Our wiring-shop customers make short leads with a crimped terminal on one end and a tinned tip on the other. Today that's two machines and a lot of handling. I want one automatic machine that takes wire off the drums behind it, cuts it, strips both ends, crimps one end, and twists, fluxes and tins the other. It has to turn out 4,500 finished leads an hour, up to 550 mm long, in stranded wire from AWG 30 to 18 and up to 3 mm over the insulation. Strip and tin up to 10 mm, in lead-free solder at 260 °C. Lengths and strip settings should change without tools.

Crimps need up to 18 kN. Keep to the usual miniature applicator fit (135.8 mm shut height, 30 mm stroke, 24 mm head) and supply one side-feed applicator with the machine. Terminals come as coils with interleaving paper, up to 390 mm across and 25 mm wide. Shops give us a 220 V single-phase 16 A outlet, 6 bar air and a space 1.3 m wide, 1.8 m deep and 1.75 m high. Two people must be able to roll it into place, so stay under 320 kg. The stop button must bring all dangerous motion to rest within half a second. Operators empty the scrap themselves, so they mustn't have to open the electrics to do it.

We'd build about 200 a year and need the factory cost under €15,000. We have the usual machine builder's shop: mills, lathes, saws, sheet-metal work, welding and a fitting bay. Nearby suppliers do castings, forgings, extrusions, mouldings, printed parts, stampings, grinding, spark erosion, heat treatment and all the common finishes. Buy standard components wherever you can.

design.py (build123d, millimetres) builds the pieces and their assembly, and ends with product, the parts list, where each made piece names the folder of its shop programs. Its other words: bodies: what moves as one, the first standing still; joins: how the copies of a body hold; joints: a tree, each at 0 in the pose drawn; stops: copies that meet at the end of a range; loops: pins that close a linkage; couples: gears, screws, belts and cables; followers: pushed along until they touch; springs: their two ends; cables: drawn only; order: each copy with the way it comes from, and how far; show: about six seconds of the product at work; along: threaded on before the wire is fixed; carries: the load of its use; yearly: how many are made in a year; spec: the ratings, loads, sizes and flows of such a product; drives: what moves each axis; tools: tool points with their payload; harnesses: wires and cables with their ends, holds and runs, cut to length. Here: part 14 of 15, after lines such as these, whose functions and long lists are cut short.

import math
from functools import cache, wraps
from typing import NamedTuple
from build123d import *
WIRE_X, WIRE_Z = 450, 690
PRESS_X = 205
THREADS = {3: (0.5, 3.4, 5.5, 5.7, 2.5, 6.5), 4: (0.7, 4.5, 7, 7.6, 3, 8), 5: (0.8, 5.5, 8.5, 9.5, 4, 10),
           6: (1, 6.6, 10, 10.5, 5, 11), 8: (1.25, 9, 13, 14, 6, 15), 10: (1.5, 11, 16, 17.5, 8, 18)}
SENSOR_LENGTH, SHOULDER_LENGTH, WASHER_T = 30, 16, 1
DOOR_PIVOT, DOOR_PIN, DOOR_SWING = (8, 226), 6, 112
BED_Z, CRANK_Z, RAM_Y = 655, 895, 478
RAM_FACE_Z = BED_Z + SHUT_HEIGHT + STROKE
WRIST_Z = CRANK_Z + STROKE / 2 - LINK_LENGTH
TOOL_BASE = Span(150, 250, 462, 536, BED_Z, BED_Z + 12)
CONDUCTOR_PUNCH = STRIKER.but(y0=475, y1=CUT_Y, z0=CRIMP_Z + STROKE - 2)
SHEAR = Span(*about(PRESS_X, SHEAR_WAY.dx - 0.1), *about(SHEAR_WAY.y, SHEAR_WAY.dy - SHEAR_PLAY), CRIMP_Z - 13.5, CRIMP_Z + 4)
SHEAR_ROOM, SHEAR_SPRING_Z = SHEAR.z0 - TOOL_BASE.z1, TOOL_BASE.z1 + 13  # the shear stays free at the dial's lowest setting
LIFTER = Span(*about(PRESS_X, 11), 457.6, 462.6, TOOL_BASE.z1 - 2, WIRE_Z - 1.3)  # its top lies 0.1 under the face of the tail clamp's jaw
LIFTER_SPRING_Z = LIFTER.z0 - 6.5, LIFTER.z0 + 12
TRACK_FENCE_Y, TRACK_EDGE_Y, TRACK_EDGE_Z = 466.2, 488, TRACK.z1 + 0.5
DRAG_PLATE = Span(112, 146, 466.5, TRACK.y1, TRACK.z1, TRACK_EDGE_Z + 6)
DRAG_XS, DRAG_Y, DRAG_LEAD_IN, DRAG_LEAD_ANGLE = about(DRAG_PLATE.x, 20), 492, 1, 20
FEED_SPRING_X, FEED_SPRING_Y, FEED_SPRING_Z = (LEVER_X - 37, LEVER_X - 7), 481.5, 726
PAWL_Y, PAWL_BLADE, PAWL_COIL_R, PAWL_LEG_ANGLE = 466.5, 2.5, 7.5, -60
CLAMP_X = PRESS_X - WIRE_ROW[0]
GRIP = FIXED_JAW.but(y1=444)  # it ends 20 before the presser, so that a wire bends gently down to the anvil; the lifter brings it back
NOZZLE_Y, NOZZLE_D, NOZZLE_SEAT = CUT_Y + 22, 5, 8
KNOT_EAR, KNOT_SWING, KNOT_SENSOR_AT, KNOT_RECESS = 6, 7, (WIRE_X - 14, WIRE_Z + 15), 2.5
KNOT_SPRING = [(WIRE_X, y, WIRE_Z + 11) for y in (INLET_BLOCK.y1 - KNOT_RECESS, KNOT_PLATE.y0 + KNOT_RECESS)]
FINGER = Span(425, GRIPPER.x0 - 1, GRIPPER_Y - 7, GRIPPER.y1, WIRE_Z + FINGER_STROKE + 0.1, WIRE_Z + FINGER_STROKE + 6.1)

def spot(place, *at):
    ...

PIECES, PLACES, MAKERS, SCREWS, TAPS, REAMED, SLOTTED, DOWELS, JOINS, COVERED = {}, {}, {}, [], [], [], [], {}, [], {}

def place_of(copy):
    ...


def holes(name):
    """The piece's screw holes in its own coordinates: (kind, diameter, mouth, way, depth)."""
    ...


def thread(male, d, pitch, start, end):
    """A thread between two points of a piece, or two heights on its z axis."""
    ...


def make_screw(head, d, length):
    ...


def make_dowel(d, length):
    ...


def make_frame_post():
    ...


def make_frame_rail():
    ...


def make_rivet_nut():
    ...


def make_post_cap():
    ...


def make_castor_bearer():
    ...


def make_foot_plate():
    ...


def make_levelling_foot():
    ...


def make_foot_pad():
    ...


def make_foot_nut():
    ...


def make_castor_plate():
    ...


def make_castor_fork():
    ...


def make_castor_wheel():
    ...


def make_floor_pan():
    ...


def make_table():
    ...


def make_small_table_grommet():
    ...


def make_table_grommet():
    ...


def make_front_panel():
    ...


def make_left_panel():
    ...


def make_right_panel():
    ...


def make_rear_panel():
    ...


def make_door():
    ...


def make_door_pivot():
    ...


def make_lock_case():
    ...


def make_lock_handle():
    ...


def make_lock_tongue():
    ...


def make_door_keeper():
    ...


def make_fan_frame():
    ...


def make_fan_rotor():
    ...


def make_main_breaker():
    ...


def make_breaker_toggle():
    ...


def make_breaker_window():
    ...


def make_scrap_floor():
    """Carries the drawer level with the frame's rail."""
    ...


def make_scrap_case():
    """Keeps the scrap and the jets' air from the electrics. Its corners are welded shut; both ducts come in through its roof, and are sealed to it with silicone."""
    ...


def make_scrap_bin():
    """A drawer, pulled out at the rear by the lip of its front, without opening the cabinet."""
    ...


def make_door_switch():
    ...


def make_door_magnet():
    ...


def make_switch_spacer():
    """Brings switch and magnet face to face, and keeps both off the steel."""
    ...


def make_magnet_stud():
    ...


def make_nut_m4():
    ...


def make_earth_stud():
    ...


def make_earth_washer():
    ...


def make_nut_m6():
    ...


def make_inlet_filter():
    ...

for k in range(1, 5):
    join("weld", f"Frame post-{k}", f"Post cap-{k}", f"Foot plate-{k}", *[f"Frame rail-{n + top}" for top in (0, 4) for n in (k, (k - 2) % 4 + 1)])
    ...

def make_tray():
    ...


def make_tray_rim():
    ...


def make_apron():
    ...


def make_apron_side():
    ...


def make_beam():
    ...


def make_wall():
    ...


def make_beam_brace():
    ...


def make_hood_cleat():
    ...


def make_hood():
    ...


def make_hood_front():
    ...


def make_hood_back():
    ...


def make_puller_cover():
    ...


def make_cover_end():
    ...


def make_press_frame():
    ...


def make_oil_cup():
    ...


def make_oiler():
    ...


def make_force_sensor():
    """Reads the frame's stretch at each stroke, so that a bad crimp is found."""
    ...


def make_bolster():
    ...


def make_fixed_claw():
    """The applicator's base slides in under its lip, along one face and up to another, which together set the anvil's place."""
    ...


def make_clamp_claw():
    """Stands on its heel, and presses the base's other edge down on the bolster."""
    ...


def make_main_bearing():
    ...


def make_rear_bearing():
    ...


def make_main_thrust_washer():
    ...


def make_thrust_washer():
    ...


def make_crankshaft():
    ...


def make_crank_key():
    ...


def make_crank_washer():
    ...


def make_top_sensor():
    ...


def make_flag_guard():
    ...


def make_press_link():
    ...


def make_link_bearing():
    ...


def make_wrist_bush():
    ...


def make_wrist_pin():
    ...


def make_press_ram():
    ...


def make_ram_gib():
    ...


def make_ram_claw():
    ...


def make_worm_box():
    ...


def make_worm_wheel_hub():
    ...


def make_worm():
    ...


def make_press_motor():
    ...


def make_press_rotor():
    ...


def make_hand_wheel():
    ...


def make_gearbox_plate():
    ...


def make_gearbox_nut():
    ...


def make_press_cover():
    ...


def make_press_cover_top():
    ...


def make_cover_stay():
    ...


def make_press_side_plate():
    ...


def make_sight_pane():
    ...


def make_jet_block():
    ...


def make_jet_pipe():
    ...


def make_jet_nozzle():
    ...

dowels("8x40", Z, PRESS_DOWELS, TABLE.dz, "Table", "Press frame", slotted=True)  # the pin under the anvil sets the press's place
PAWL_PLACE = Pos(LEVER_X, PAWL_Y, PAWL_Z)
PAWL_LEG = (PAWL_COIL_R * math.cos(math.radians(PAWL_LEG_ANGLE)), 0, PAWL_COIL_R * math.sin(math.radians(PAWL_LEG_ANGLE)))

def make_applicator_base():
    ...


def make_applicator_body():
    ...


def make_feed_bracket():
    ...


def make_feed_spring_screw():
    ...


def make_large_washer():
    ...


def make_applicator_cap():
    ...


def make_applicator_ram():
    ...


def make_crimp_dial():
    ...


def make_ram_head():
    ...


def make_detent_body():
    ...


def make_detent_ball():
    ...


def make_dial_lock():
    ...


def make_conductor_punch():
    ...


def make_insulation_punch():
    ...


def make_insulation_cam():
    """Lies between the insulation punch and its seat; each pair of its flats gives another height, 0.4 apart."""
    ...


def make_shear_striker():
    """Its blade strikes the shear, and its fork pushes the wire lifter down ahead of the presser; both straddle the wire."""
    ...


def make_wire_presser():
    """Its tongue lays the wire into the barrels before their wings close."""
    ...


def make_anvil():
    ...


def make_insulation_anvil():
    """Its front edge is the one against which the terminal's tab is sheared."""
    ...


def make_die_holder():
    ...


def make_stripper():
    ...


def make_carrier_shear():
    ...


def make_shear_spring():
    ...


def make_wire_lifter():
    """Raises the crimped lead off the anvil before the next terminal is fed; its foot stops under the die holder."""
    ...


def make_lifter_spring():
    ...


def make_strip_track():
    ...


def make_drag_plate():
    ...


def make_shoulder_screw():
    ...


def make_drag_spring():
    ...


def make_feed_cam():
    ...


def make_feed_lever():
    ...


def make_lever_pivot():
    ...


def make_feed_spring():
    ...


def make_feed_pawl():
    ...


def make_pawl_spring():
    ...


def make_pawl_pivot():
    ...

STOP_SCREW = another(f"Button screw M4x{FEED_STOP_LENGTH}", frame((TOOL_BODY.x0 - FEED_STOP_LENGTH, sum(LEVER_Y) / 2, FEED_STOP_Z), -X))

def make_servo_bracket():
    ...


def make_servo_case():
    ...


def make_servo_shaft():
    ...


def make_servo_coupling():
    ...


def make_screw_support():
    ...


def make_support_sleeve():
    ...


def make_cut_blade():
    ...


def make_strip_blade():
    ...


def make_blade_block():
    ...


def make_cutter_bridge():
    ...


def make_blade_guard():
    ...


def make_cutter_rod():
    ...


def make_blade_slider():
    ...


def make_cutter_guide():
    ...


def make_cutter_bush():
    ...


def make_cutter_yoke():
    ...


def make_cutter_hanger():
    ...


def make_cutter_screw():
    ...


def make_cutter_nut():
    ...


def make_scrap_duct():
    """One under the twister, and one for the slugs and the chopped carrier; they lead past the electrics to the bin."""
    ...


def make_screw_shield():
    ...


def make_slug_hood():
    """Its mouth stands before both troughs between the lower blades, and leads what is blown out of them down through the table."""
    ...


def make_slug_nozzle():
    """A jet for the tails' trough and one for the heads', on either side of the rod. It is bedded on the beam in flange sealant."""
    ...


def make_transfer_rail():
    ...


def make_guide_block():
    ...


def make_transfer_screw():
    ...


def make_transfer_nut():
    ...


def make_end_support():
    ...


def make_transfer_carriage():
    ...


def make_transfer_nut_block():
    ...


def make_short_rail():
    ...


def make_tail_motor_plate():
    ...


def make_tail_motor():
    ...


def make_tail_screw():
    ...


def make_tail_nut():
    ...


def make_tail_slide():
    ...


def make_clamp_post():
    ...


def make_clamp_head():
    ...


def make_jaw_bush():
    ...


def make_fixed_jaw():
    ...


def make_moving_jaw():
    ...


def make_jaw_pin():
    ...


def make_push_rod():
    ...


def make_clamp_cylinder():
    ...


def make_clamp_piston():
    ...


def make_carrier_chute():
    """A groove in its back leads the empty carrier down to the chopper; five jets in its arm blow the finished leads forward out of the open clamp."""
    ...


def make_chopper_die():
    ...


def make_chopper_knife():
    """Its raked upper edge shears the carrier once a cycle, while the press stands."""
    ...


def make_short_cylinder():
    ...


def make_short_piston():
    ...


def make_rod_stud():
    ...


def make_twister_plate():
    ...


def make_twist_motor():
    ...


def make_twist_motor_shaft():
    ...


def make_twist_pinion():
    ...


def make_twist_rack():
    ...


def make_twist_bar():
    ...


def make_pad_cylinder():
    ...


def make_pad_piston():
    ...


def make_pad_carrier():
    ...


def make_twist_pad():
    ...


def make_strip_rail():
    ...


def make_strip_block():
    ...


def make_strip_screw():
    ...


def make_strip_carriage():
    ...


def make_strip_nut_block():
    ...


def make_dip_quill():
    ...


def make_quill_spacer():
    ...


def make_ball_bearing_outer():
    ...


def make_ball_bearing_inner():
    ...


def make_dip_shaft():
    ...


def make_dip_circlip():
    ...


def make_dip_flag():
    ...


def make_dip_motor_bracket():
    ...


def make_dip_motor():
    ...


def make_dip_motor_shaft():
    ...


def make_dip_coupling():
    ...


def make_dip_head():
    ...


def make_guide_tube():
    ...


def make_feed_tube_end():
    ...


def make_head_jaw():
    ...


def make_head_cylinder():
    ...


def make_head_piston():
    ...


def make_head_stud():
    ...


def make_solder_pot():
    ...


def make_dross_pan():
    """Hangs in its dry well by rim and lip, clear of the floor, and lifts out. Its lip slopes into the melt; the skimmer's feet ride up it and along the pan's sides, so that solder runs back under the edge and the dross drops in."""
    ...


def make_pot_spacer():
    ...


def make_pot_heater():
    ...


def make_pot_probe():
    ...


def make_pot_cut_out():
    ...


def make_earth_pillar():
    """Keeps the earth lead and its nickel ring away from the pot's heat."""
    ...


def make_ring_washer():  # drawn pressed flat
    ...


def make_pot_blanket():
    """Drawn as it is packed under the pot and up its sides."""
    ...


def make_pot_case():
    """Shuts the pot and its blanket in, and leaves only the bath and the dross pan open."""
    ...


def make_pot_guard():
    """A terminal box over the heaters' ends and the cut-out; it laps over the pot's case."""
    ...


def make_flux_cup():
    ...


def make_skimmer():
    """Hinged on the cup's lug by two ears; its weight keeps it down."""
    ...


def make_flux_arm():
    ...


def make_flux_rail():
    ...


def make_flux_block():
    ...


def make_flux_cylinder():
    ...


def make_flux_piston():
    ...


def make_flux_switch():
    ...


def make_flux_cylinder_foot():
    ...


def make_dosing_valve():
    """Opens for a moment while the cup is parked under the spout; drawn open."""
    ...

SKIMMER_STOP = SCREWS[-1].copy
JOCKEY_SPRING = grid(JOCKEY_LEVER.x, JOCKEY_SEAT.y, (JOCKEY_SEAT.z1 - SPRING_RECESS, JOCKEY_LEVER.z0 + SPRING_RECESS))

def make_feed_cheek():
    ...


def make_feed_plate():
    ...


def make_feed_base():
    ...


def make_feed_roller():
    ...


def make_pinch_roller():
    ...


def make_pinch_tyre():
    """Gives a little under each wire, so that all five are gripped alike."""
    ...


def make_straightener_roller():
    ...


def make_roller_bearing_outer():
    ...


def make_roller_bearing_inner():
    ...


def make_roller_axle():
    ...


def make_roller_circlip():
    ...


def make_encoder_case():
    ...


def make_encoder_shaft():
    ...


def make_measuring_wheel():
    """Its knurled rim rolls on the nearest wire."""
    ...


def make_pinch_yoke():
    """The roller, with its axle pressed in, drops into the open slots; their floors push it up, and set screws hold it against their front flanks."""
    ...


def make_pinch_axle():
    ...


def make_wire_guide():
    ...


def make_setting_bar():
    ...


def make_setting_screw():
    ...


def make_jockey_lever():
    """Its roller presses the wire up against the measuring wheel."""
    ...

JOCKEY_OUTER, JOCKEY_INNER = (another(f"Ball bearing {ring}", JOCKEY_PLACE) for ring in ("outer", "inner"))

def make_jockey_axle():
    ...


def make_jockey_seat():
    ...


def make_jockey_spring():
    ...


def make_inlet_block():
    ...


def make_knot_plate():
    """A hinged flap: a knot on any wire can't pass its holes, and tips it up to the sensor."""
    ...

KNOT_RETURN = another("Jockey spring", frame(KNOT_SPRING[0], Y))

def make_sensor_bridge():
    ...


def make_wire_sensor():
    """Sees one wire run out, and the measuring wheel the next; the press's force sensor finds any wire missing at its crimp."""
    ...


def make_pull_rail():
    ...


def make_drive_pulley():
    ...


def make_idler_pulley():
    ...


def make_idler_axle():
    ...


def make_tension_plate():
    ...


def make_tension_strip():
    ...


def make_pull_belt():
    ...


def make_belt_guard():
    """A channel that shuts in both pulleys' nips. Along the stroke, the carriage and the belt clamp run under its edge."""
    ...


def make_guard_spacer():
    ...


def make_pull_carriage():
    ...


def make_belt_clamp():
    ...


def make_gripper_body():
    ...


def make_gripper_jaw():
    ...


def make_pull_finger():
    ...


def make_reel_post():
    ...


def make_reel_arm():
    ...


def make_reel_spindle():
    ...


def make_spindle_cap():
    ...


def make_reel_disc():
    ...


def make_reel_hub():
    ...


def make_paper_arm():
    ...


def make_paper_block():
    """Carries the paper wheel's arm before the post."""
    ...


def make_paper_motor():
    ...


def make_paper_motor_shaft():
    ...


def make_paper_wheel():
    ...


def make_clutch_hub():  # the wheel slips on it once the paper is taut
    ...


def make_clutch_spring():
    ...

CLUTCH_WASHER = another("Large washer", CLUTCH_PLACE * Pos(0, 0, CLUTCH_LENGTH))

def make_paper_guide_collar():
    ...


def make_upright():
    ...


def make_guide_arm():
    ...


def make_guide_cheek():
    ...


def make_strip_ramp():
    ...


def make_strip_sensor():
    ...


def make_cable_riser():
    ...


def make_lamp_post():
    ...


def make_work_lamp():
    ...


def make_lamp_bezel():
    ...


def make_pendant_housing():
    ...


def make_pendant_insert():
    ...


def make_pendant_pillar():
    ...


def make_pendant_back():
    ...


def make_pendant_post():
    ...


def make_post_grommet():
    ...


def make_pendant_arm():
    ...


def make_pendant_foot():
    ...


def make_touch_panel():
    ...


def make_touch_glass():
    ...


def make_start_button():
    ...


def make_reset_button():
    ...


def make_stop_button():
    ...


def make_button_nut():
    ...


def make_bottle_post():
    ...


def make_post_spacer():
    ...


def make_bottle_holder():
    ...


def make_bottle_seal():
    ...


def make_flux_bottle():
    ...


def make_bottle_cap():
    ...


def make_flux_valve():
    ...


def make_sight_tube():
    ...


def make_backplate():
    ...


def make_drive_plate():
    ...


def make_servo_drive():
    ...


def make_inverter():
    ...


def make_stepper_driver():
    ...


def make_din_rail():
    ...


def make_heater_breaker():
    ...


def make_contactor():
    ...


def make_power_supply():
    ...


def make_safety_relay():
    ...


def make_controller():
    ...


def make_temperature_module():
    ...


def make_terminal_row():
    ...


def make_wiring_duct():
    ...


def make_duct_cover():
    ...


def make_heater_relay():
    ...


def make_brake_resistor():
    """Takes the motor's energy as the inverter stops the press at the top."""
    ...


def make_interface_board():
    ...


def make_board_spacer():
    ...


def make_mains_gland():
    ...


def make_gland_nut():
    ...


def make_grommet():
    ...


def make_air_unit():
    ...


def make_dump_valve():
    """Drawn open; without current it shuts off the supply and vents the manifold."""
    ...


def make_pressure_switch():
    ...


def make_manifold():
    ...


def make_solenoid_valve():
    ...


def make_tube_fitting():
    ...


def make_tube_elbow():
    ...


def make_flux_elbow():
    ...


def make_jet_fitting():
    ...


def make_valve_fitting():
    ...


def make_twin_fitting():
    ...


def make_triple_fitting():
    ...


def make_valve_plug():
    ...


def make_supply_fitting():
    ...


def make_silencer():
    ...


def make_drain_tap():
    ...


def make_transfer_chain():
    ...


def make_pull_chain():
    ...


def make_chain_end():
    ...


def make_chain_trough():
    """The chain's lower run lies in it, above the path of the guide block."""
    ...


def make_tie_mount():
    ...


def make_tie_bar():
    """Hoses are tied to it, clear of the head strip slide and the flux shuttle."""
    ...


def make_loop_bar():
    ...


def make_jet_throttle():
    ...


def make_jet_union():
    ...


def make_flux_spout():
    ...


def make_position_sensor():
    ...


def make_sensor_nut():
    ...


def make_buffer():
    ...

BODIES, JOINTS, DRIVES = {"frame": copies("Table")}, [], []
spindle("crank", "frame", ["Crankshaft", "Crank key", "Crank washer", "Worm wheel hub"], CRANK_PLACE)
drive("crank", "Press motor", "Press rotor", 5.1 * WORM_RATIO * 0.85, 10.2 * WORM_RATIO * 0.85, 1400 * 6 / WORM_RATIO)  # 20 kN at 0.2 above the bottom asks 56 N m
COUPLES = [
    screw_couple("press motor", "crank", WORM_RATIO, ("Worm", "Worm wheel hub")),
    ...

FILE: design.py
for name, entry in PIECES.items():  # bought units list the tapped holes that the screw schedule gives them
    if "grams" in entry and (taps := [thread(False, d, THREADS[d][0], at, Vector(at) + Vector(way) * depth) for kind, d, at, way, depth in holes(name) if kind == "tap"]):
        entry["threads"] = entry.get("threads", []) + taps

if __name__ == "__main__":
    assembly = Compound(children=[
        *[at * make_frame_post() for at in PLACES["Frame post"]],  # Frame post
        *[at * make_frame_rail() for at in PLACES["Frame rail"]],  # Frame rail
        *[at * make_rivet_nut() for at in PLACES["Rivet nut"]],  # Rivet nut
        *[at * make_post_cap() for at in PLACES["Post cap"]],  # Post cap
        *[at * make_castor_bearer() for at in PLACES["Castor bearer"]],  # Castor bearer
        *[at * make_foot_plate() for at in PLACES["Foot plate"]],  # Foot plate
        *[at * make_levelling_foot() for at in PLACES["Levelling foot"]],  # Levelling foot
        *[at * make_foot_pad() for at in PLACES["Foot pad"]],  # Foot pad
        *[at * make_foot_nut() for at in PLACES["Foot nut"]],  # Foot nut
        *[at * make_castor_plate() for at in PLACES["Castor plate"]],  # Castor plate
        *[at * make_castor_fork() for at in PLACES["Castor fork"]],  # Castor fork
        *[at * make_castor_wheel() for at in PLACES["Castor wheel"]],  # Castor wheel
        *[at * make_floor_pan() for at in PLACES["Floor pan"]],  # Floor pan
        *[at * make_table() for at in PLACES["Table"]],  # Table
        *[at * make_small_table_grommet() for at in PLACES["Small table grommet"]],  # Small table grommet
        *[at * make_table_grommet() for at in PLACES["Table grommet"]],  # Table grommet
        *[at * make_front_panel() for at in PLACES["Front panel"]],  # Front panel
        *[at * make_left_panel() for at in PLACES["Left panel"]],  # Left panel
        *[at * make_right_panel() for at in PLACES["Right panel"]],  # Right panel
        *[at * make_rear_panel() for at in PLACES["Rear panel"]],  # Rear panel
        *[at * make_door() for at in PLACES["Door"]],  # Door
        *[at * make_door_pivot() for at in PLACES["Door pivot"]],  # Door pivot
        *[at * make_lock_case() for at in PLACES["Lock case"]],  # Lock case
        *[at * make_lock_handle() for at in PLACES["Lock handle"]],  # Lock handle
        *[at * make_lock_tongue() for at in PLACES["Lock tongue"]],  # Lock tongue
        *[at * make_door_keeper() for at in PLACES["Door keeper"]],  # Door keeper
        *[at * make_fan_frame() for at in PLACES["Fan frame"]],  # Fan frame
        *[at * make_fan_rotor() for at in PLACES["Fan rotor"]],  # Fan rotor
        *[at * make_main_breaker() for at in PLACES["Main breaker"]],  # Main breaker
        *[at * make_breaker_toggle() for at in PLACES["Breaker toggle"]],  # Breaker toggle
        *[at * make_breaker_window() for at in PLACES["Breaker window"]],  # Breaker window
        *[at * make_scrap_floor() for at in PLACES["Scrap floor"]],  # Scrap floor
        *[at * make_scrap_case() for at in PLACES["Scrap case"]],  # Scrap case
        *[at * make_scrap_bin() for at in PLACES["Scrap bin"]],  # Scrap bin
        *[at * make_door_switch() for at in PLACES["Door switch"]],  # Door switch
        *[at * make_door_magnet() for at in PLACES["Door magnet"]],  # Door magnet
        *[at * make_switch_spacer() for at in PLACES["Switch spacer"]],  # Switch spacer
        *[at * make_magnet_stud() for at in PLACES["Magnet stud"]],  # Magnet stud
        *[at * make_nut_m4() for at in PLACES["Nut M4"]],  # Nut M4
        *[at * make_earth_stud() for at in PLACES["Earth stud"]],  # Earth stud
        *[at * make_earth_washer() for at in PLACES["Earth washer"]],  # Earth washer
        *[at * make_nut_m6() for at in PLACES["Nut M6"]],  # Nut M6
        *[at * make_inlet_filter() for at in PLACES["Inlet filter"]],  # Inlet filter
        *[at * make_tray() for at in PLACES["Tray"]],  # Tray
        *[at * make_tray_rim() for at in PLACES["Tray rim"]],  # Tray rim
        *[at * make_apron() for at in PLACES["Apron"]],  # Apron
        *[at * make_apron_side() for at in PLACES["Apron side"]],  # Apron side
        *[at * make_beam() for at in PLACES["Beam"]],  # Beam
        *[at * make_wall() for at in PLACES["Wall"]],  # Wall
        *[at * make_beam_brace() for at in PLACES["Beam brace"]],  # Beam brace
        *[at * make_hood_cleat() for at in PLACES["Hood cleat"]],  # Hood cleat
        *[at * make_hood() for at in PLACES["Hood"]],  # Hood
        *[at * make_hood_front() for at in PLACES["Hood front"]],  # Hood front
        *[at * make_hood_back() for at in PLACES["Hood back"]],  # Hood back
        *[at * make_puller_cover() for at in PLACES["Puller cover"]],  # Puller cover
        *[at * make_cover_end() for at in PLACES["Cover end"]],  # Cover end
        *[at * make_press_frame() for at in PLACES["Press frame"]],  # Press frame
        *[at * make_oil_cup() for at in PLACES["Oil cup"]],  # Oil cup
        *[at * make_oiler() for at in PLACES["Oiler"]],  # Oiler
        *[at * make_force_sensor() for at in PLACES["Force sensor"]],  # Force sensor
        *[at * make_bolster() for at in PLACES["Bolster"]],  # Bolster
        *[at * make_fixed_claw() for at in PLACES["Fixed claw"]],  # Fixed claw
        *[at * make_clamp_claw() for at in PLACES["Clamp claw"]],  # Clamp claw
        *[at * make_main_bearing() for at in PLACES["Main bearing"]],  # Main bearing
        *[at * make_rear_bearing() for at in PLACES["Rear bearing"]],  # Rear bearing
        *[at * make_main_thrust_washer() for at in PLACES["Main thrust washer"]],  # Main thrust washer
        *[at * make_thrust_washer() for at in PLACES["Thrust washer"]],  # Thrust washer
        *[at * make_crankshaft() for at in PLACES["Crankshaft"]],  # Crankshaft
        *[at * make_crank_key() for at in PLACES["Crank key"]],  # Crank key
        *[at * make_crank_washer() for at in PLACES["Crank washer"]],  # Crank washer
        *[at * make_top_sensor() for at in PLACES["Top sensor"]],  # Top sensor
        *[at * make_flag_guard() for at in PLACES["Flag guard"]],  # Flag guard
        *[at * make_press_link() for at in PLACES["Press link"]],  # Press link
        *[at * make_link_bearing() for at in PLACES["Link bearing"]],  # Link bearing
        *[at * make_wrist_bush() for at in PLACES["Wrist bush"]],  # Wrist bush
        *[at * make_wrist_pin() for at in PLACES["Wrist pin"]],  # Wrist pin
        *[at * make_press_ram() for at in PLACES["Press ram"]],  # Press ram
        *[at * make_ram_gib() for at in PLACES["Ram gib"]],  # Ram gib
        *[at * make_ram_claw() for at in PLACES["Ram claw"]],  # Ram claw
        *[at * make_worm_box() for at in PLACES["Worm box"]],  # Worm box
        *[at * make_worm_wheel_hub() for at in PLACES["Worm wheel hub"]],  # Worm wheel hub
        *[at * make_worm() for at in PLACES["Worm"]],  # Worm
        *[at * make_press_motor() for at in PLACES["Press motor"]],  # Press motor
        *[at * make_press_rotor() for at in PLACES["Press rotor"]],  # Press rotor
        *[at * make_hand_wheel() for at in PLACES["Hand wheel"]],  # Hand wheel
        *[at * make_gearbox_plate() for at in PLACES["Gearbox plate"]],  # Gearbox plate
        *[at * make_gearbox_nut() for at in PLACES["Gearbox nut"]],  # Gearbox nut
        *[at * make_press_cover() for at in PLACES["Press cover"]],  # Press cover
        *[at * make_press_cover_top() for at in PLACES["Press cover top"]],  # Press cover top
        *[at * make_cover_stay() for at in PLACES["Cover stay"]],  # Cover stay
        *[at * make_press_side_plate() for at in PLACES["Press side plate"]],  # Press side plate
        *[at * make_sight_pane() for at in PLACES["Sight pane"]],  # Sight pane
        *[at * make_jet_block() for at in PLACES["Jet block"]],  # Jet block
        *[at * make_jet_pipe() for at in PLACES["Jet pipe"]],  # Jet pipe
        *[at * make_jet_nozzle() for at in PLACES["Jet nozzle"]],  # Jet nozzle
        *[at * make_applicator_base() for at in PLACES["Applicator base"]],  # Applicator base
        *[at * make_applicator_body() for at in PLACES["Applicator body"]],  # Applicator body
        *[at * make_feed_bracket() for at in PLACES["Feed bracket"]],  # Feed bracket
        *[at * make_feed_spring_screw() for at in PLACES["Feed spring screw"]],  # Feed spring screw
        *[at * make_large_washer() for at in PLACES["Large washer"]],  # Large washer
        *[at * make_applicator_cap() for at in PLACES["Applicator cap"]],  # Applicator cap
        *[at * make_applicator_ram() for at in PLACES["Applicator ram"]],  # Applicator ram
        *[at * make_crimp_dial() for at in PLACES["Crimp dial"]],  # Crimp dial
        *[at * make_ram_head() for at in PLACES["Ram head"]],  # Ram head
        *[at * make_detent_body() for at in PLACES["Detent body"]],  # Detent body
        *[at * make_detent_ball() for at in PLACES["Detent ball"]],  # Detent ball
        *[at * make_dial_lock() for at in PLACES["Dial lock"]],  # Dial lock
        *[at * make_conductor_punch() for at in PLACES["Conductor punch"]],  # Conductor punch
        *[at * make_insulation_punch() for at in PLACES["Insulation punch"]],  # Insulation punch
        *[at * make_insulation_cam() for at in PLACES["Insulation cam"]],  # Insulation cam
        *[at * make_shear_striker() for at in PLACES["Shear striker"]],  # Shear striker
        *[at * make_wire_presser() for at in PLACES["Wire presser"]],  # Wire presser
        *[at * make_anvil() for at in PLACES["Anvil"]],  # Anvil
        *[at * make_insulation_anvil() for at in PLACES["Insulation anvil"]],  # Insulation anvil
        *[at * make_die_holder() for at in PLACES["Die holder"]],  # Die holder
        *[at * make_stripper() for at in PLACES["Stripper"]],  # Stripper
        *[at * make_carrier_shear() for at in PLACES["Carrier shear"]],  # Carrier shear
        *[at * make_shear_spring() for at in PLACES["Shear spring"]],  # Shear spring
        *[at * make_wire_lifter() for at in PLACES["Wire lifter"]],  # Wire lifter
        *[at * make_lifter_spring() for at in PLACES["Lifter spring"]],  # Lifter spring
        *[at * make_strip_track() for at in PLACES["Strip track"]],  # Strip track
        *[at * make_drag_plate() for at in PLACES["Drag plate"]],  # Drag plate
        *[at * make_shoulder_screw() for at in PLACES["Shoulder screw"]],  # Shoulder screw
        *[at * make_drag_spring() for at in PLACES["Drag spring"]],  # Drag spring
        *[at * make_feed_cam() for at in PLACES["Feed cam"]],  # Feed cam
        *[at * make_feed_lever() for at in PLACES["Feed lever"]],  # Feed lever
        *[at * make_lever_pivot() for at in PLACES["Lever pivot"]],  # Lever pivot
        *[at * make_feed_spring() for at in PLACES["Feed spring"]],  # Feed spring
        *[at * make_feed_pawl() for at in PLACES["Feed pawl"]],  # Feed pawl
        *[at * make_pawl_spring() for at in PLACES["Pawl spring"]],  # Pawl spring
        *[at * make_pawl_pivot() for at in PLACES["Pawl pivot"]],  # Pawl pivot
        *[at * make_servo_bracket() for at in PLACES["Servo bracket"]],  # Servo bracket
        *[at * make_servo_case() for at in PLACES["Servo case"]],  # Servo case
        *[at * make_servo_shaft() for at in PLACES["Servo shaft"]],  # Servo shaft
        *[at * make_servo_coupling() for at in PLACES["Servo coupling"]],  # Servo coupling
        *[at * make_screw_support() for at in PLACES["Screw support"]],  # Screw support
        *[at * make_support_sleeve() for at in PLACES["Support sleeve"]],  # Support sleeve
        *[at * make_cut_blade() for at in PLACES["Cut blade"]],  # Cut blade
        *[at * make_strip_blade() for at in PLACES["Strip blade"]],  # Strip blade
        *[at * make_blade_block() for at in PLACES["Blade block"]],  # Blade block
        *[at * make_cutter_bridge() for at in PLACES["Cutter bridge"]],  # Cutter bridge
        *[at * make_blade_guard() for at in PLACES["Blade guard"]],  # Blade guard
        *[at * make_cutter_rod() for at in PLACES["Cutter rod"]],  # Cutter rod
        *[at * make_blade_slider() for at in PLACES["Blade slider"]],  # Blade slider
        *[at * make_cutter_guide() for at in PLACES["Cutter guide"]],  # Cutter guide
        *[at * make_cutter_bush() for at in PLACES["Cutter bush"]],  # Cutter bush
        *[at * make_cutter_yoke() for at in PLACES["Cutter yoke"]],  # Cutter yoke
        *[at * make_cutter_hanger() for at in PLACES["Cutter hanger"]],  # Cutter hanger
        *[at * make_cutter_screw() for at in PLACES["Cutter screw"]],  # Cutter screw
        *[at * make_cutter_nut() for at in PLACES["Cutter nut"]],  # Cutter nut
        *[at * make_scrap_duct() for at in PLACES["Scrap duct"]],  # Scrap duct
        *[at * make_screw_shield() for at in PLACES["Screw shield"]],  # Screw shield
        *[at * make_slug_hood() for at in PLACES["Slug hood"]],  # Slug hood
        *[at * make_slug_nozzle() for at in PLACES["Slug nozzle"]],  # Slug nozzle
        *[at * make_transfer_rail() for at in PLACES["Transfer rail"]],  # Transfer rail
        *[at * make_guide_block() for at in PLACES["Guide block"]],  # Guide block
        *[at * make_transfer_screw() for at in PLACES["Transfer screw"]],  # Transfer screw
        *[at * make_transfer_nut() for at in PLACES["Transfer nut"]],  # Transfer nut
        *[at * make_end_support() for at in PLACES["End support"]],  # End support
        *[at * make_transfer_carriage() for at in PLACES["Transfer carriage"]],  # Transfer carriage
        *[at * make_transfer_nut_block() for at in PLACES["Transfer nut block"]],  # Transfer nut block
        *[at * make_short_rail() for at in PLACES["Short rail"]],  # Short rail
        *[at * make_tail_motor_plate() for at in PLACES["Tail motor plate"]],  # Tail motor plate
        *[at * make_tail_motor() for at in PLACES["Tail motor"]],  # Tail motor
        *[at * make_tail_screw() for at in PLACES["Tail screw"]],  # Tail screw
        *[at * make_tail_nut() for at in PLACES["Tail nut"]],  # Tail nut
        *[at * make_tail_slide() for at in PLACES["Tail slide"]],  # Tail slide
        *[at * make_clamp_post() for at in PLACES["Clamp post"]],  # Clamp post
        *[at * make_clamp_head() for at in PLACES["Clamp head"]],  # Clamp head
        *[at * make_jaw_bush() for at in PLACES["Jaw bush"]],  # Jaw bush
        *[at * make_fixed_jaw() for at in PLACES["Fixed jaw"]],  # Fixed jaw
        *[at * make_moving_jaw() for at in PLACES["Moving jaw"]],  # Moving jaw
        *[at * make_jaw_pin() for at in PLACES["Jaw pin"]],  # Jaw pin
        *[at * make_push_rod() for at in PLACES["Push rod"]],  # Push rod
        *[at * make_clamp_cylinder() for at in PLACES["Clamp cylinder"]],  # Clamp cylinder
        *[at * make_clamp_piston() for at in PLACES["Clamp piston"]],  # Clamp piston
        *[at * make_carrier_chute() for at in PLACES["Carrier chute"]],  # Carrier chute
        *[at * make_chopper_die() for at in PLACES["Chopper die"]],  # Chopper die
        *[at * make_chopper_knife() for at in PLACES["Chopper knife"]],  # Chopper knife
        *[at * make_short_cylinder() for at in PLACES["Short cylinder"]],  # Short cylinder
        *[at * make_short_piston() for at in PLACES["Short piston"]],  # Short piston
        *[at * make_rod_stud() for at in PLACES["Rod stud"]],  # Rod stud
        *[at * make_twister_plate() for at in PLACES["Twister plate"]],  # Twister plate
        *[at * make_twist_motor() for at in PLACES["Twist motor"]],  # Twist motor
        *[at * make_twist_motor_shaft() for at in PLACES["Twist motor shaft"]],  # Twist motor shaft
        *[at * make_twist_pinion() for at in PLACES["Twist pinion"]],  # Twist pinion
        *[at * make_twist_rack() for at in PLACES["Twist rack"]],  # Twist rack
        *[at * make_twist_bar() for at in PLACES["Twist bar"]],  # Twist bar
        *[at * make_pad_cylinder() for at in PLACES["Pad cylinder"]],  # Pad cylinder
        *[at * make_pad_piston() for at in PLACES["Pad piston"]],  # Pad piston
        *[at * make_pad_carrier() for at in PLACES["Pad carrier"]],  # Pad carrier
        *[at * make_twist_pad() for at in PLACES["Twist pad"]],  # Twist pad
        *[at * make_strip_rail() for at in PLACES["Strip rail"]],  # Strip rail
        *[at * make_strip_block() for at in PLACES["Strip block"]],  # Strip block
        *[at * make_strip_screw() for at in PLACES["Strip screw"]],  # Strip screw
        *[at * make_strip_carriage() for at in PLACES["Strip carriage"]],  # Strip carriage
        *[at * make_strip_nut_block() for at in PLACES["Strip nut block"]],  # Strip nut block
        *[at * make_dip_quill() for at in PLACES["Dip quill"]],  # Dip quill
        *[at * make_quill_spacer() for at in PLACES["Quill spacer"]],  # Quill spacer
        *[at * make_ball_bearing_outer() for at in PLACES["Ball bearing outer"]],  # Ball bearing outer
        *[at * make_ball_bearing_inner() for at in PLACES["Ball bearing inner"]],  # Ball bearing inner
        *[at * make_dip_shaft() for at in PLACES["Dip shaft"]],  # Dip shaft
        *[at * make_dip_circlip() for at in PLACES["Dip circlip"]],  # Dip circlip
        *[at * make_dip_flag() for at in PLACES["Dip flag"]],  # Dip flag
        *[at * make_dip_motor_bracket() for at in PLACES["Dip motor bracket"]],  # Dip motor bracket
        *[at * make_dip_motor() for at in PLACES["Dip motor"]],  # Dip motor
        *[at * make_dip_motor_shaft() for at in PLACES["Dip motor shaft"]],  # Dip motor shaft
        *[at * make_dip_coupling() for at in PLACES["Dip coupling"]],  # Dip coupling
        *[at * make_dip_head() for at in PLACES["Dip head"]],  # Dip head
        *[at * make_guide_tube() for at in PLACES["Guide tube"]],  # Guide tube
        *[at * make_feed_tube_end() for at in PLACES["Feed tube end"]],  # Feed tube end
        *[at * make_head_jaw() for at in PLACES["Head jaw"]],  # Head jaw
        *[at * make_head_cylinder() for at in PLACES["Head cylinder"]],  # Head cylinder
        *[at * make_head_piston() for at in PLACES["Head piston"]],  # Head piston
        *[at * make_head_stud() for at in PLACES["Head stud"]],  # Head stud
        *[at * make_solder_pot() for at in PLACES["Solder pot"]],  # Solder pot
        *[at * make_dross_pan() for at in PLACES["Dross pan"]],  # Dross pan
        *[at * make_pot_spacer() for at in PLACES["Pot spacer"]],  # Pot spacer
        *[at * make_pot_heater() for at in PLACES["Pot heater"]],  # Pot heater
        *[at * make_pot_probe() for at in PLACES["Pot probe"]],  # Pot probe
        *[at * make_pot_cut_out() for at in PLACES["Pot cut-out"]],  # Pot cut-out
        *[at * make_earth_pillar() for at in PLACES["Earth pillar"]],  # Earth pillar
        *[at * make_ring_washer() for at in PLACES["Ring washer"]],  # Ring washer
        *[at * make_pot_blanket() for at in PLACES["Pot blanket"]],  # Pot blanket
        *[at * make_pot_case() for at in PLACES["Pot case"]],  # Pot case
        *[at * make_pot_guard() for at in PLACES["Pot guard"]],  # Pot guard
        *[at * make_flux_cup() for at in PLACES["Flux cup"]],  # Flux cup
        *[at * make_skimmer() for at in PLACES["Skimmer"]],  # Skimmer
        *[at * make_flux_arm() for at in PLACES["Flux arm"]],  # Flux arm
        *[at * make_flux_rail() for at in PLACES["Flux rail"]],  # Flux rail
        *[at * make_flux_block() for at in PLACES["Flux block"]],  # Flux block
        *[at * make_flux_cylinder() for at in PLACES["Flux cylinder"]],  # Flux cylinder
        *[at * make_flux_piston() for at in PLACES["Flux piston"]],  # Flux piston
        *[at * make_flux_switch() for at in PLACES["Flux switch"]],  # Flux switch
        *[at * make_flux_cylinder_foot() for at in PLACES["Flux cylinder foot"]],  # Flux cylinder foot
        *[at * make_dosing_valve() for at in PLACES["Dosing valve"]],  # Dosing valve
        *[at * make_feed_cheek() for at in PLACES["Feed cheek"]],  # Feed cheek
        *[at * make_feed_plate() for at in PLACES["Feed plate"]],  # Feed plate
        *[at * make_feed_base() for at in PLACES["Feed base"]],  # Feed base
        *[at * make_feed_roller() for at in PLACES["Feed roller"]],  # Feed roller
        *[at * make_pinch_roller() for at in PLACES["Pinch roller"]],  # Pinch roller
        *[at * make_pinch_tyre() for at in PLACES["Pinch tyre"]],  # Pinch tyre
        *[at * make_straightener_roller() for at in PLACES["Straightener roller"]],  # Straightener roller
        *[at * make_roller_bearing_outer() for at in PLACES["Roller bearing outer"]],  # Roller bearing outer
        *[at * make_roller_bearing_inner() for at in PLACES["Roller bearing inner"]],  # Roller bearing inner
        *[at * make_roller_axle() for at in PLACES["Roller axle"]],  # Roller axle
        *[at * make_roller_circlip() for at in PLACES["Roller circlip"]],  # Roller circlip
        *[at * make_encoder_case() for at in PLACES["Encoder case"]],  # Encoder case
        *[at * make_encoder_shaft() for at in PLACES["Encoder shaft"]],  # Encoder shaft
        *[at * make_measuring_wheel() for at in PLACES["Measuring wheel"]],  # Measuring wheel
        *[at * make_pinch_yoke() for at in PLACES["Pinch yoke"]],  # Pinch yoke
        *[at * make_pinch_axle() for at in PLACES["Pinch axle"]],  # Pinch axle
        *[at * make_wire_guide() for at in PLACES["Wire guide"]],  # Wire guide
        *[at * make_setting_bar() for at in PLACES["Setting bar"]],  # Setting bar
        *[at * make_setting_screw() for at in PLACES["Setting screw"]],  # Setting screw
        *[at * make_jockey_lever() for at in PLACES["Jockey lever"]],  # Jockey lever
        *[at * make_jockey_axle() for at in PLACES["Jockey axle"]],  # Jockey axle
        *[at * make_jockey_seat() for at in PLACES["Jockey seat"]],  # Jockey seat
        *[at * make_jockey_spring() for at in PLACES["Jockey spring"]],  # Jockey spring
        *[at * make_inlet_block() for at in PLACES["Inlet block"]],  # Inlet block
        *[at * make_knot_plate() for at in PLACES["Knot plate"]],  # Knot plate
        *[at * make_sensor_bridge() for at in PLACES["Sensor bridge"]],  # Sensor bridge
        *[at * make_wire_sensor() for at in PLACES["Wire sensor"]],  # Wire sensor
        *[at * make_pull_rail() for at in PLACES["Pull rail"]],  # Pull rail
        *[at * make_drive_pulley() for at in PLACES["Drive pulley"]],  # Drive pulley
        *[at * make_idler_pulley() for at in PLACES["Idler pulley"]],  # Idler pulley
        *[at * make_idler_axle() for at in PLACES["Idler axle"]],  # Idler axle
        *[at * make_tension_plate() for at in PLACES["Tension plate"]],  # Tension plate
        *[at * make_tension_strip() for at in PLACES["Tension strip"]],  # Tension strip
        *[at * make_pull_belt() for at in PLACES["Pull belt"]],  # Pull belt
        *[at * make_belt_guard() for at in PLACES["Belt guard"]],  # Belt guard
        *[at * make_guard_spacer() for at in PLACES["Guard spacer"]],  # Guard spacer
        *[at * make_pull_carriage() for at in PLACES["Pull carriage"]],  # Pull carriage
        *[at * make_belt_clamp() for at in PLACES["Belt clamp"]],  # Belt clamp
        *[at * make_gripper_body() for at in PLACES["Gripper body"]],  # Gripper body
        *[at * make_gripper_jaw() for at in PLACES["Gripper jaw"]],  # Gripper jaw
        *[at * make_pull_finger() for at in PLACES["Pull finger"]],  # Pull finger
        *[at * make_reel_post() for at in PLACES["Reel post"]],  # Reel post
        *[at * make_reel_arm() for at in PLACES["Reel arm"]],  # Reel arm
        *[at * make_reel_spindle() for at in PLACES["Reel spindle"]],  # Reel spindle
        *[at * make_spindle_cap() for at in PLACES["Spindle cap"]],  # Spindle cap
        *[at * make_reel_disc() for at in PLACES["Reel disc"]],  # Reel disc
        *[at * make_reel_hub() for at in PLACES["Reel hub"]],  # Reel hub
        *[at * make_paper_arm() for at in PLACES["Paper arm"]],  # Paper arm
        *[at * make_paper_block() for at in PLACES["Paper block"]],  # Paper block
        *[at * make_paper_motor() for at in PLACES["Paper motor"]],  # Paper motor
        *[at * make_paper_motor_shaft() for at in PLACES["Paper motor shaft"]],  # Paper motor shaft
        *[at * make_paper_wheel() for at in PLACES["Paper wheel"]],  # Paper wheel
        *[at * make_clutch_hub() for at in PLACES["Clutch hub"]],  # Clutch hub
        *[at * make_clutch_spring() for at in PLACES["Clutch spring"]],  # Clutch spring
        *[at * make_paper_guide_collar() for at in PLACES["Paper guide collar"]],  # Paper guide collar
        *[at * make_upright() for at in PLACES["Upright"]],  # Upright
        *[at * make_guide_arm() for at in PLACES["Guide arm"]],  # Guide arm
        *[at * make_guide_cheek() for at in PLACES["Guide cheek"]],  # Guide cheek
        *[at * make_strip_ramp() for at in PLACES["Strip ramp"]],  # Strip ramp
        *[at * make_strip_sensor() for at in PLACES["Strip sensor"]],  # Strip sensor
        *[at * make_cable_riser() for at in PLACES["Cable riser"]],  # Cable riser
        *[at * make_lamp_post() for at in PLACES["Lamp post"]],  # Lamp post
        *[at * make_work_lamp() for at in PLACES["Work lamp"]],  # Work lamp
        *[at * make_lamp_bezel() for at in PLACES["Lamp bezel"]],  # Lamp bezel
        *[at * make_pendant_housing() for at in PLACES["Pendant housing"]],  # Pendant housing
        *[at * make_pendant_insert() for at in PLACES["Pendant insert"]],  # Pendant insert
        *[at * make_pendant_pillar() for at in PLACES["Pendant pillar"]],  # Pendant pillar
        *[at * make_pendant_back() for at in PLACES["Pendant back"]],  # Pendant back
        *[at * make_pendant_post() for at in PLACES["Pendant post"]],  # Pendant post
        *[at * make_post_grommet() for at in PLACES["Post grommet"]],  # Post grommet
        *[at * make_pendant_arm() for at in PLACES["Pendant arm"]],  # Pendant arm
        *[at * make_pendant_foot() for at in PLACES["Pendant foot"]],  # Pendant foot
        *[at * make_touch_panel() for at in PLACES["Touch panel"]],  # Touch panel
        *[at * make_touch_glass() for at in PLACES["Touch glass"]],  # Touch glass
        *[at * make_start_button() for at in PLACES["Start button"]],  # Start button
        *[at * make_reset_button() for at in PLACES["Reset button"]],  # Reset button
        *[at * make_stop_button() for at in PLACES["Stop button"]],  # Stop button
        *[at * make_button_nut() for at in PLACES["Button nut"]],  # Button nut
        *[at * make_bottle_post() for at in PLACES["Bottle post"]],  # Bottle post
        *[at * make_post_spacer() for at in PLACES["Post spacer"]],  # Post spacer
        *[at * make_bottle_holder() for at in PLACES["Bottle holder"]],  # Bottle holder
        *[at * make_bottle_seal() for at in PLACES["Bottle seal"]],  # Bottle seal
        *[at * make_flux_bottle() for at in PLACES["Flux bottle"]],  # Flux bottle
        *[at * make_bottle_cap() for at in PLACES["Bottle cap"]],  # Bottle cap
        *[at * make_flux_valve() for at in PLACES["Flux valve"]],  # Flux valve
        *[at * make_sight_tube() for at in PLACES["Sight tube"]],  # Sight tube
        *[at * make_backplate() for at in PLACES["Backplate"]],  # Backplate
        *[at * make_drive_plate() for at in PLACES["Drive plate"]],  # Drive plate
        *[at * make_servo_drive() for at in PLACES["Servo drive"]],  # Servo drive
        *[at * make_inverter() for at in PLACES["Inverter"]],  # Inverter
        *[at * make_stepper_driver() for at in PLACES["Stepper driver"]],  # Stepper driver
        *[at * make_din_rail() for at in PLACES["DIN rail"]],  # DIN rail
        *[at * make_heater_breaker() for at in PLACES["Heater breaker"]],  # Heater breaker
        *[at * make_contactor() for at in PLACES["Contactor"]],  # Contactor
        *[at * make_power_supply() for at in PLACES["Power supply"]],  # Power supply
        *[at * make_safety_relay() for at in PLACES["Safety relay"]],  # Safety relay
        *[at * make_controller() for at in PLACES["Controller"]],  # Controller
        *[at * make_temperature_module() for at in PLACES["Temperature module"]],  # Temperature module
        *[at * make_terminal_row() for at in PLACES["Terminal row"]],  # Terminal row
        *[at * make_wiring_duct() for at in PLACES["Wiring duct"]],  # Wiring duct
        *[at * make_duct_cover() for at in PLACES["Duct cover"]],  # Duct cover
        *[at * make_heater_relay() for at in PLACES["Heater relay"]],  # Heater relay
        *[at * make_brake_resistor() for at in PLACES["Brake resistor"]],  # Brake resistor
        *[at * make_interface_board() for at in PLACES["Interface board"]],  # Interface board
        *[at * make_board_spacer() for at in PLACES["Board spacer"]],  # Board spacer
        *[at * make_mains_gland() for at in PLACES["Mains gland"]],  # Mains gland
        *[at * make_gland_nut() for at in PLACES["Gland nut"]],  # Gland nut
        *[at * make_grommet() for at in PLACES["Grommet"]],  # Grommet
        *[at * make_air_unit() for at in PLACES["Air unit"]],  # Air unit
        *[at * make_dump_valve() for at in PLACES["Dump valve"]],  # Dump valve
        *[at * make_pressure_switch() for at in PLACES["Pressure switch"]],  # Pressure switch
        *[at * make_manifold() for at in PLACES["Manifold"]],  # Manifold
        *[at * make_solenoid_valve() for at in PLACES["Solenoid valve"]],  # Solenoid valve
        *[at * make_tube_fitting() for at in PLACES["Tube fitting"]],  # Tube fitting
        *[at * make_tube_elbow() for at in PLACES["Tube elbow"]],  # Tube elbow
        *[at * make_flux_elbow() for at in PLACES["Flux elbow"]],  # Flux elbow
        *[at * make_jet_fitting() for at in PLACES["Jet fitting"]],  # Jet fitting
        *[at * make_valve_fitting() for at in PLACES["Valve fitting"]],  # Valve fitting
        *[at * make_twin_fitting() for at in PLACES["Twin fitting"]],  # Twin fitting
        *[at * make_triple_fitting() for at in PLACES["Triple fitting"]],  # Triple fitting
        *[at * make_valve_plug() for at in PLACES["Valve plug"]],  # Valve plug
        *[at * make_supply_fitting() for at in PLACES["Supply fitting"]],  # Supply fitting
        *[at * make_silencer() for at in PLACES["Silencer"]],  # Silencer
        *[at * make_drain_tap() for at in PLACES["Drain tap"]],  # Drain tap
        *[at * make_transfer_chain() for at in PLACES["Transfer chain"]],  # Transfer chain
        *[at * make_pull_chain() for at in PLACES["Pull chain"]],  # Pull chain
        *[at * make_chain_end() for at in PLACES["Chain end"]],  # Chain end
        *[at * make_chain_trough() for at in PLACES["Chain trough"]],  # Chain trough
        *[at * make_tie_mount() for at in PLACES["Tie mount"]],  # Tie mount

        *[at * make_tie_bar() for at in PLACES["Tie bar"]],  # Tie bar
        *[at * make_loop_bar() for at in PLACES["Loop bar"]],  # Loop bar
        *[at * make_jet_throttle() for at in PLACES["Jet throttle"]],  # Jet throttle
        *[at * make_jet_union() for at in PLACES["Jet union"]],  # Jet union
        *[at * make_flux_spout() for at in PLACES["Flux spout"]],  # Flux spout
        *[at * make_position_sensor() for at in PLACES["Position sensor"]],  # Position sensor
        *[at * make_sensor_nut() for at in PLACES["Sensor nut"]],  # Sensor nut
        *[at * make_buffer() for at in PLACES["Buffer"]],  # Buffer
        *[at * make_dowel(4, 10) for at in PLACES["Dowel 4x10"]],  # Dowel 4x10
        *[at * make_dowel(4, 32) for at in PLACES["Dowel 4x32"]],  # Dowel 4x32
        *[at * make_dowel(8, 40) for at in PLACES["Dowel 8x40"]],  # Dowel 8x40
        *[at * make_screw("Button", 3, 6) for at in PLACES["Button screw M3x6"]],  # Button screw M3x6
        *[at * make_screw("Button", 3, 16) for at in PLACES["Button screw M3x16"]],  # Button screw M3x16
        *[at * make_screw("Button", 4, 8) for at in PLACES["Button screw M4x8"]],  # Button screw M4x8
        *[at * make_screw("Button", 4, 35) for at in PLACES["Button screw M4x35"]],  # Button screw M4x35
        *[at * make_screw("Button", 5, 10) for at in PLACES["Button screw M5x10"]],  # Button screw M5x10
        *[at * make_screw("Button", 5, 20) for at in PLACES["Button screw M5x20"]],  # Button screw M5x20
        *[at * make_screw("Button", 6, 8) for at in PLACES["Button screw M6x8"]],  # Button screw M6x8
        *[at * make_screw("Button", 8, 25) for at in PLACES["Button screw M8x25"]],  # Button screw M8x25
        *[at * make_screw("Cap", 3, 12) for at in PLACES["Cap screw M3x12"]],  # Cap screw M3x12
        *[at * make_screw("Cap", 3, 20) for at in PLACES["Cap screw M3x20"]],  # Cap screw M3x20
        *[at * make_screw("Cap", 3, 45) for at in PLACES["Cap screw M3x45"]],  # Cap screw M3x45
        *[at * make_screw("Cap", 4, 10) for at in PLACES["Cap screw M4x10"]],  # Cap screw M4x10
        *[at * make_screw("Cap", 4, 16) for at in PLACES["Cap screw M4x16"]],  # Cap screw M4x16
        *[at * make_screw("Cap", 4, 25) for at in PLACES["Cap screw M4x25"]],  # Cap screw M4x25
        *[at * make_screw("Cap", 5, 16) for at in PLACES["Cap screw M5x16"]],  # Cap screw M5x16
        *[at * make_screw("Cap", 5, 25) for at in PLACES["Cap screw M5x25"]],  # Cap screw M5x25
        *[at * make_screw("Cap", 5, 65) for at in PLACES["Cap screw M5x65"]],  # Cap screw M5x65
        *[at * make_screw("Cap", 6, 20) for at in PLACES["Cap screw M6x20"]],  # Cap screw M6x20
        *[at * make_screw("Cap", 6, 30) for at in PLACES["Cap screw M6x30"]],  # Cap screw M6x30
        *[at * make_screw("Cap", 8, 70) for at in PLACES["Cap screw M8x70"]],  # Cap screw M8x70
        *[at * make_screw("Cap", 10, 35) for at in PLACES["Cap screw M10x35"]],  # Cap screw M10x35
        *[at * make_screw("Set", 3, 8) for at in PLACES["Set screw M3x8"]],  # Set screw M3x8
        *[at * make_screw("Set", 4, 6) for at in PLACES["Set screw M4x6"]],  # Set screw M4x6
        *[at * make_screw("Set", 5, 6) for at in PLACES["Set screw M5x6"]],  # Set screw M5x6
    ])

product = {
    "name": "Automatic five-wire tinning and crimping machine",
    "yearly": 200,
    "pieces": PIECES,
    "bodies": BODIES,
    "joins": JOINS,
    "joints": JOINTS,
    "couples": COUPLES,
    "drives": DRIVES,
    "loops": [{"between": ["link", "ram"], "at": [PRESS_X, RAM_Y, WRIST_Z], "axis": [0, 1, 0]},
              {"between": ["ram", "crimp dial"], "at": [PRESS_X, RAM_Y, RAM_FACE_Z - 3], "axis": [1, 0, 0], "type": "slot", "along": [0, 1, 0]}],
    "followers": [{"joint": "shear", "between": ["Carrier shear-1", "Shear striker-1"], "toward": -1},
                  {"joint": "lifter", "between": ["Wire lifter-1", "Shear striker-1"], "toward": -1},
                  {"joint": "feed lever", "between": ["Feed lever-1", "Feed cam-1"], "toward": -1},
                  {"joint": "pawl", "between": ["Feed pawl-1", "Strip track-1"], "toward": 1},
                  {"joint": "skimmer", "between": ["Skimmer-1", "Dross pan-1"], "toward": -1},
                  {"joint": "detent", "between": ["Detent ball-1", "Ram head-1"], "toward": -1}],
    "springs": [{"copy": "Shear spring-1", "from": ["frame", [PRESS_X, SHEAR.y, TOOL_BASE.z1]], "to": ["shear", [PRESS_X, SHEAR.y, SHEAR_SPRING_Z]]},
                {"copy": "Lifter spring-1", "from": ["frame", [PRESS_X, LIFTER.y, LIFTER_SPRING_Z[0]]], "to": ["lifter", [PRESS_X, LIFTER.y, LIFTER_SPRING_Z[1]]]},
                {"copy": "Feed spring-1", "from": ["frame", [FEED_SPRING_X[0], FEED_SPRING_Y, FEED_SPRING_Z]], "to": ["feed lever", [FEED_SPRING_X[1], FEED_SPRING_Y, FEED_SPRING_Z]]},
                {"copy": "Pawl spring-1", "from": ["feed lever", list(spot(PAWL_PLACE, 0, 15, PAWL_COIL_R))], "to": ["pawl", list(spot(PAWL_PLACE, *PAWL_LEG))]},
                *[{"copy": f"Drag spring-{k}", "from": ["drag", [x, DRAG_Y, DRAG_PLATE.z1]], "to": ["frame", [x, DRAG_Y, TRACK_EDGE_Z + SHOULDER_LENGTH]]} for k, x in enumerate(DRAG_XS, 1)],
                {"copy": KNOT_RETURN, "from": ["frame", list(KNOT_SPRING[0])], "to": ["knot plate", list(KNOT_SPRING[1])]},
                {"copy": "Jockey spring-1", "from": ["frame", list(JOCKEY_SPRING[0])], "to": ["jockey lever", list(JOCKEY_SPRING[1])]},
                {"copy": "Clutch spring-1", "from": ["paper clutch", list(PLACES["Clutch spring"][0].position)], "to": ["paper wheel", list(place_of(CLUTCH_WASHER).position)]}],
    "stops": [{"joint": "shear", "at": 0, "between": ["Carrier shear-1", *DOWELS["Carrier shear"]]},
              {"joint": "lifter", "at": 0, "between": ["Wire lifter-1", "Die holder-1"]},
              {"joint": "skimmer", "at": 0, "between": ["Skimmer-1", SKIMMER_STOP]},
              {"joint": "scrap bin", "at": 0, "between": ["Scrap bin-1", "Rear panel-1"]},
              {"joint": "feed lever", "at": 0, "between": [STOP_SCREW, "Applicator body-1"]},
              {"joint": "drag", "at": 0, "between": ["Drag plate-1", "Strip track-1"]},
              {"joint": "jockey lever", "at": 0, "between": [JOCKEY_OUTER, "Measuring wheel-1"]},
              {"joint": "knot plate", "at": 0, "between": ["Knot plate-1", "Shoulder screw-3"]},
              {"joint": "knot plate", "at": KNOT_SWING, "between": ["Knot plate-1", "Inlet block-1"]},
              {"joint": "left door", "at": DOOR_SWING, "between": ["Door-1", "Left panel-1"]},
              {"joint": "right door", "at": DOOR_SWING, "between": ["Door-2", "Right panel-1"]}],
    "tools": [{"on": "Fixed jaw-1", "at": [CLAMP_X, GRIP.y, WIRE_Z], "payload_kg": 0.1},  # five leads of the largest size
              {"on": "Pull finger-2", "at": [WIRE_X, FINGER.y, WIRE_Z], "payload_kg": 0.1},
              {"on": "Guide tube-3", "at": [WIRE_X, NOZZLE_Y, WIRE_Z], "payload_kg": 0.05},
              {"on": "Conductor punch-1", "at": [PRESS_X, CONDUCTOR_PUNCH.y, CONDUCTOR_PUNCH.z0], "payload_kg": 0}],
    "carries": [{"on": ["Reel spindle-1"], "newtons": 60}, {"on": ["Tray-1"], "newtons": 50}],
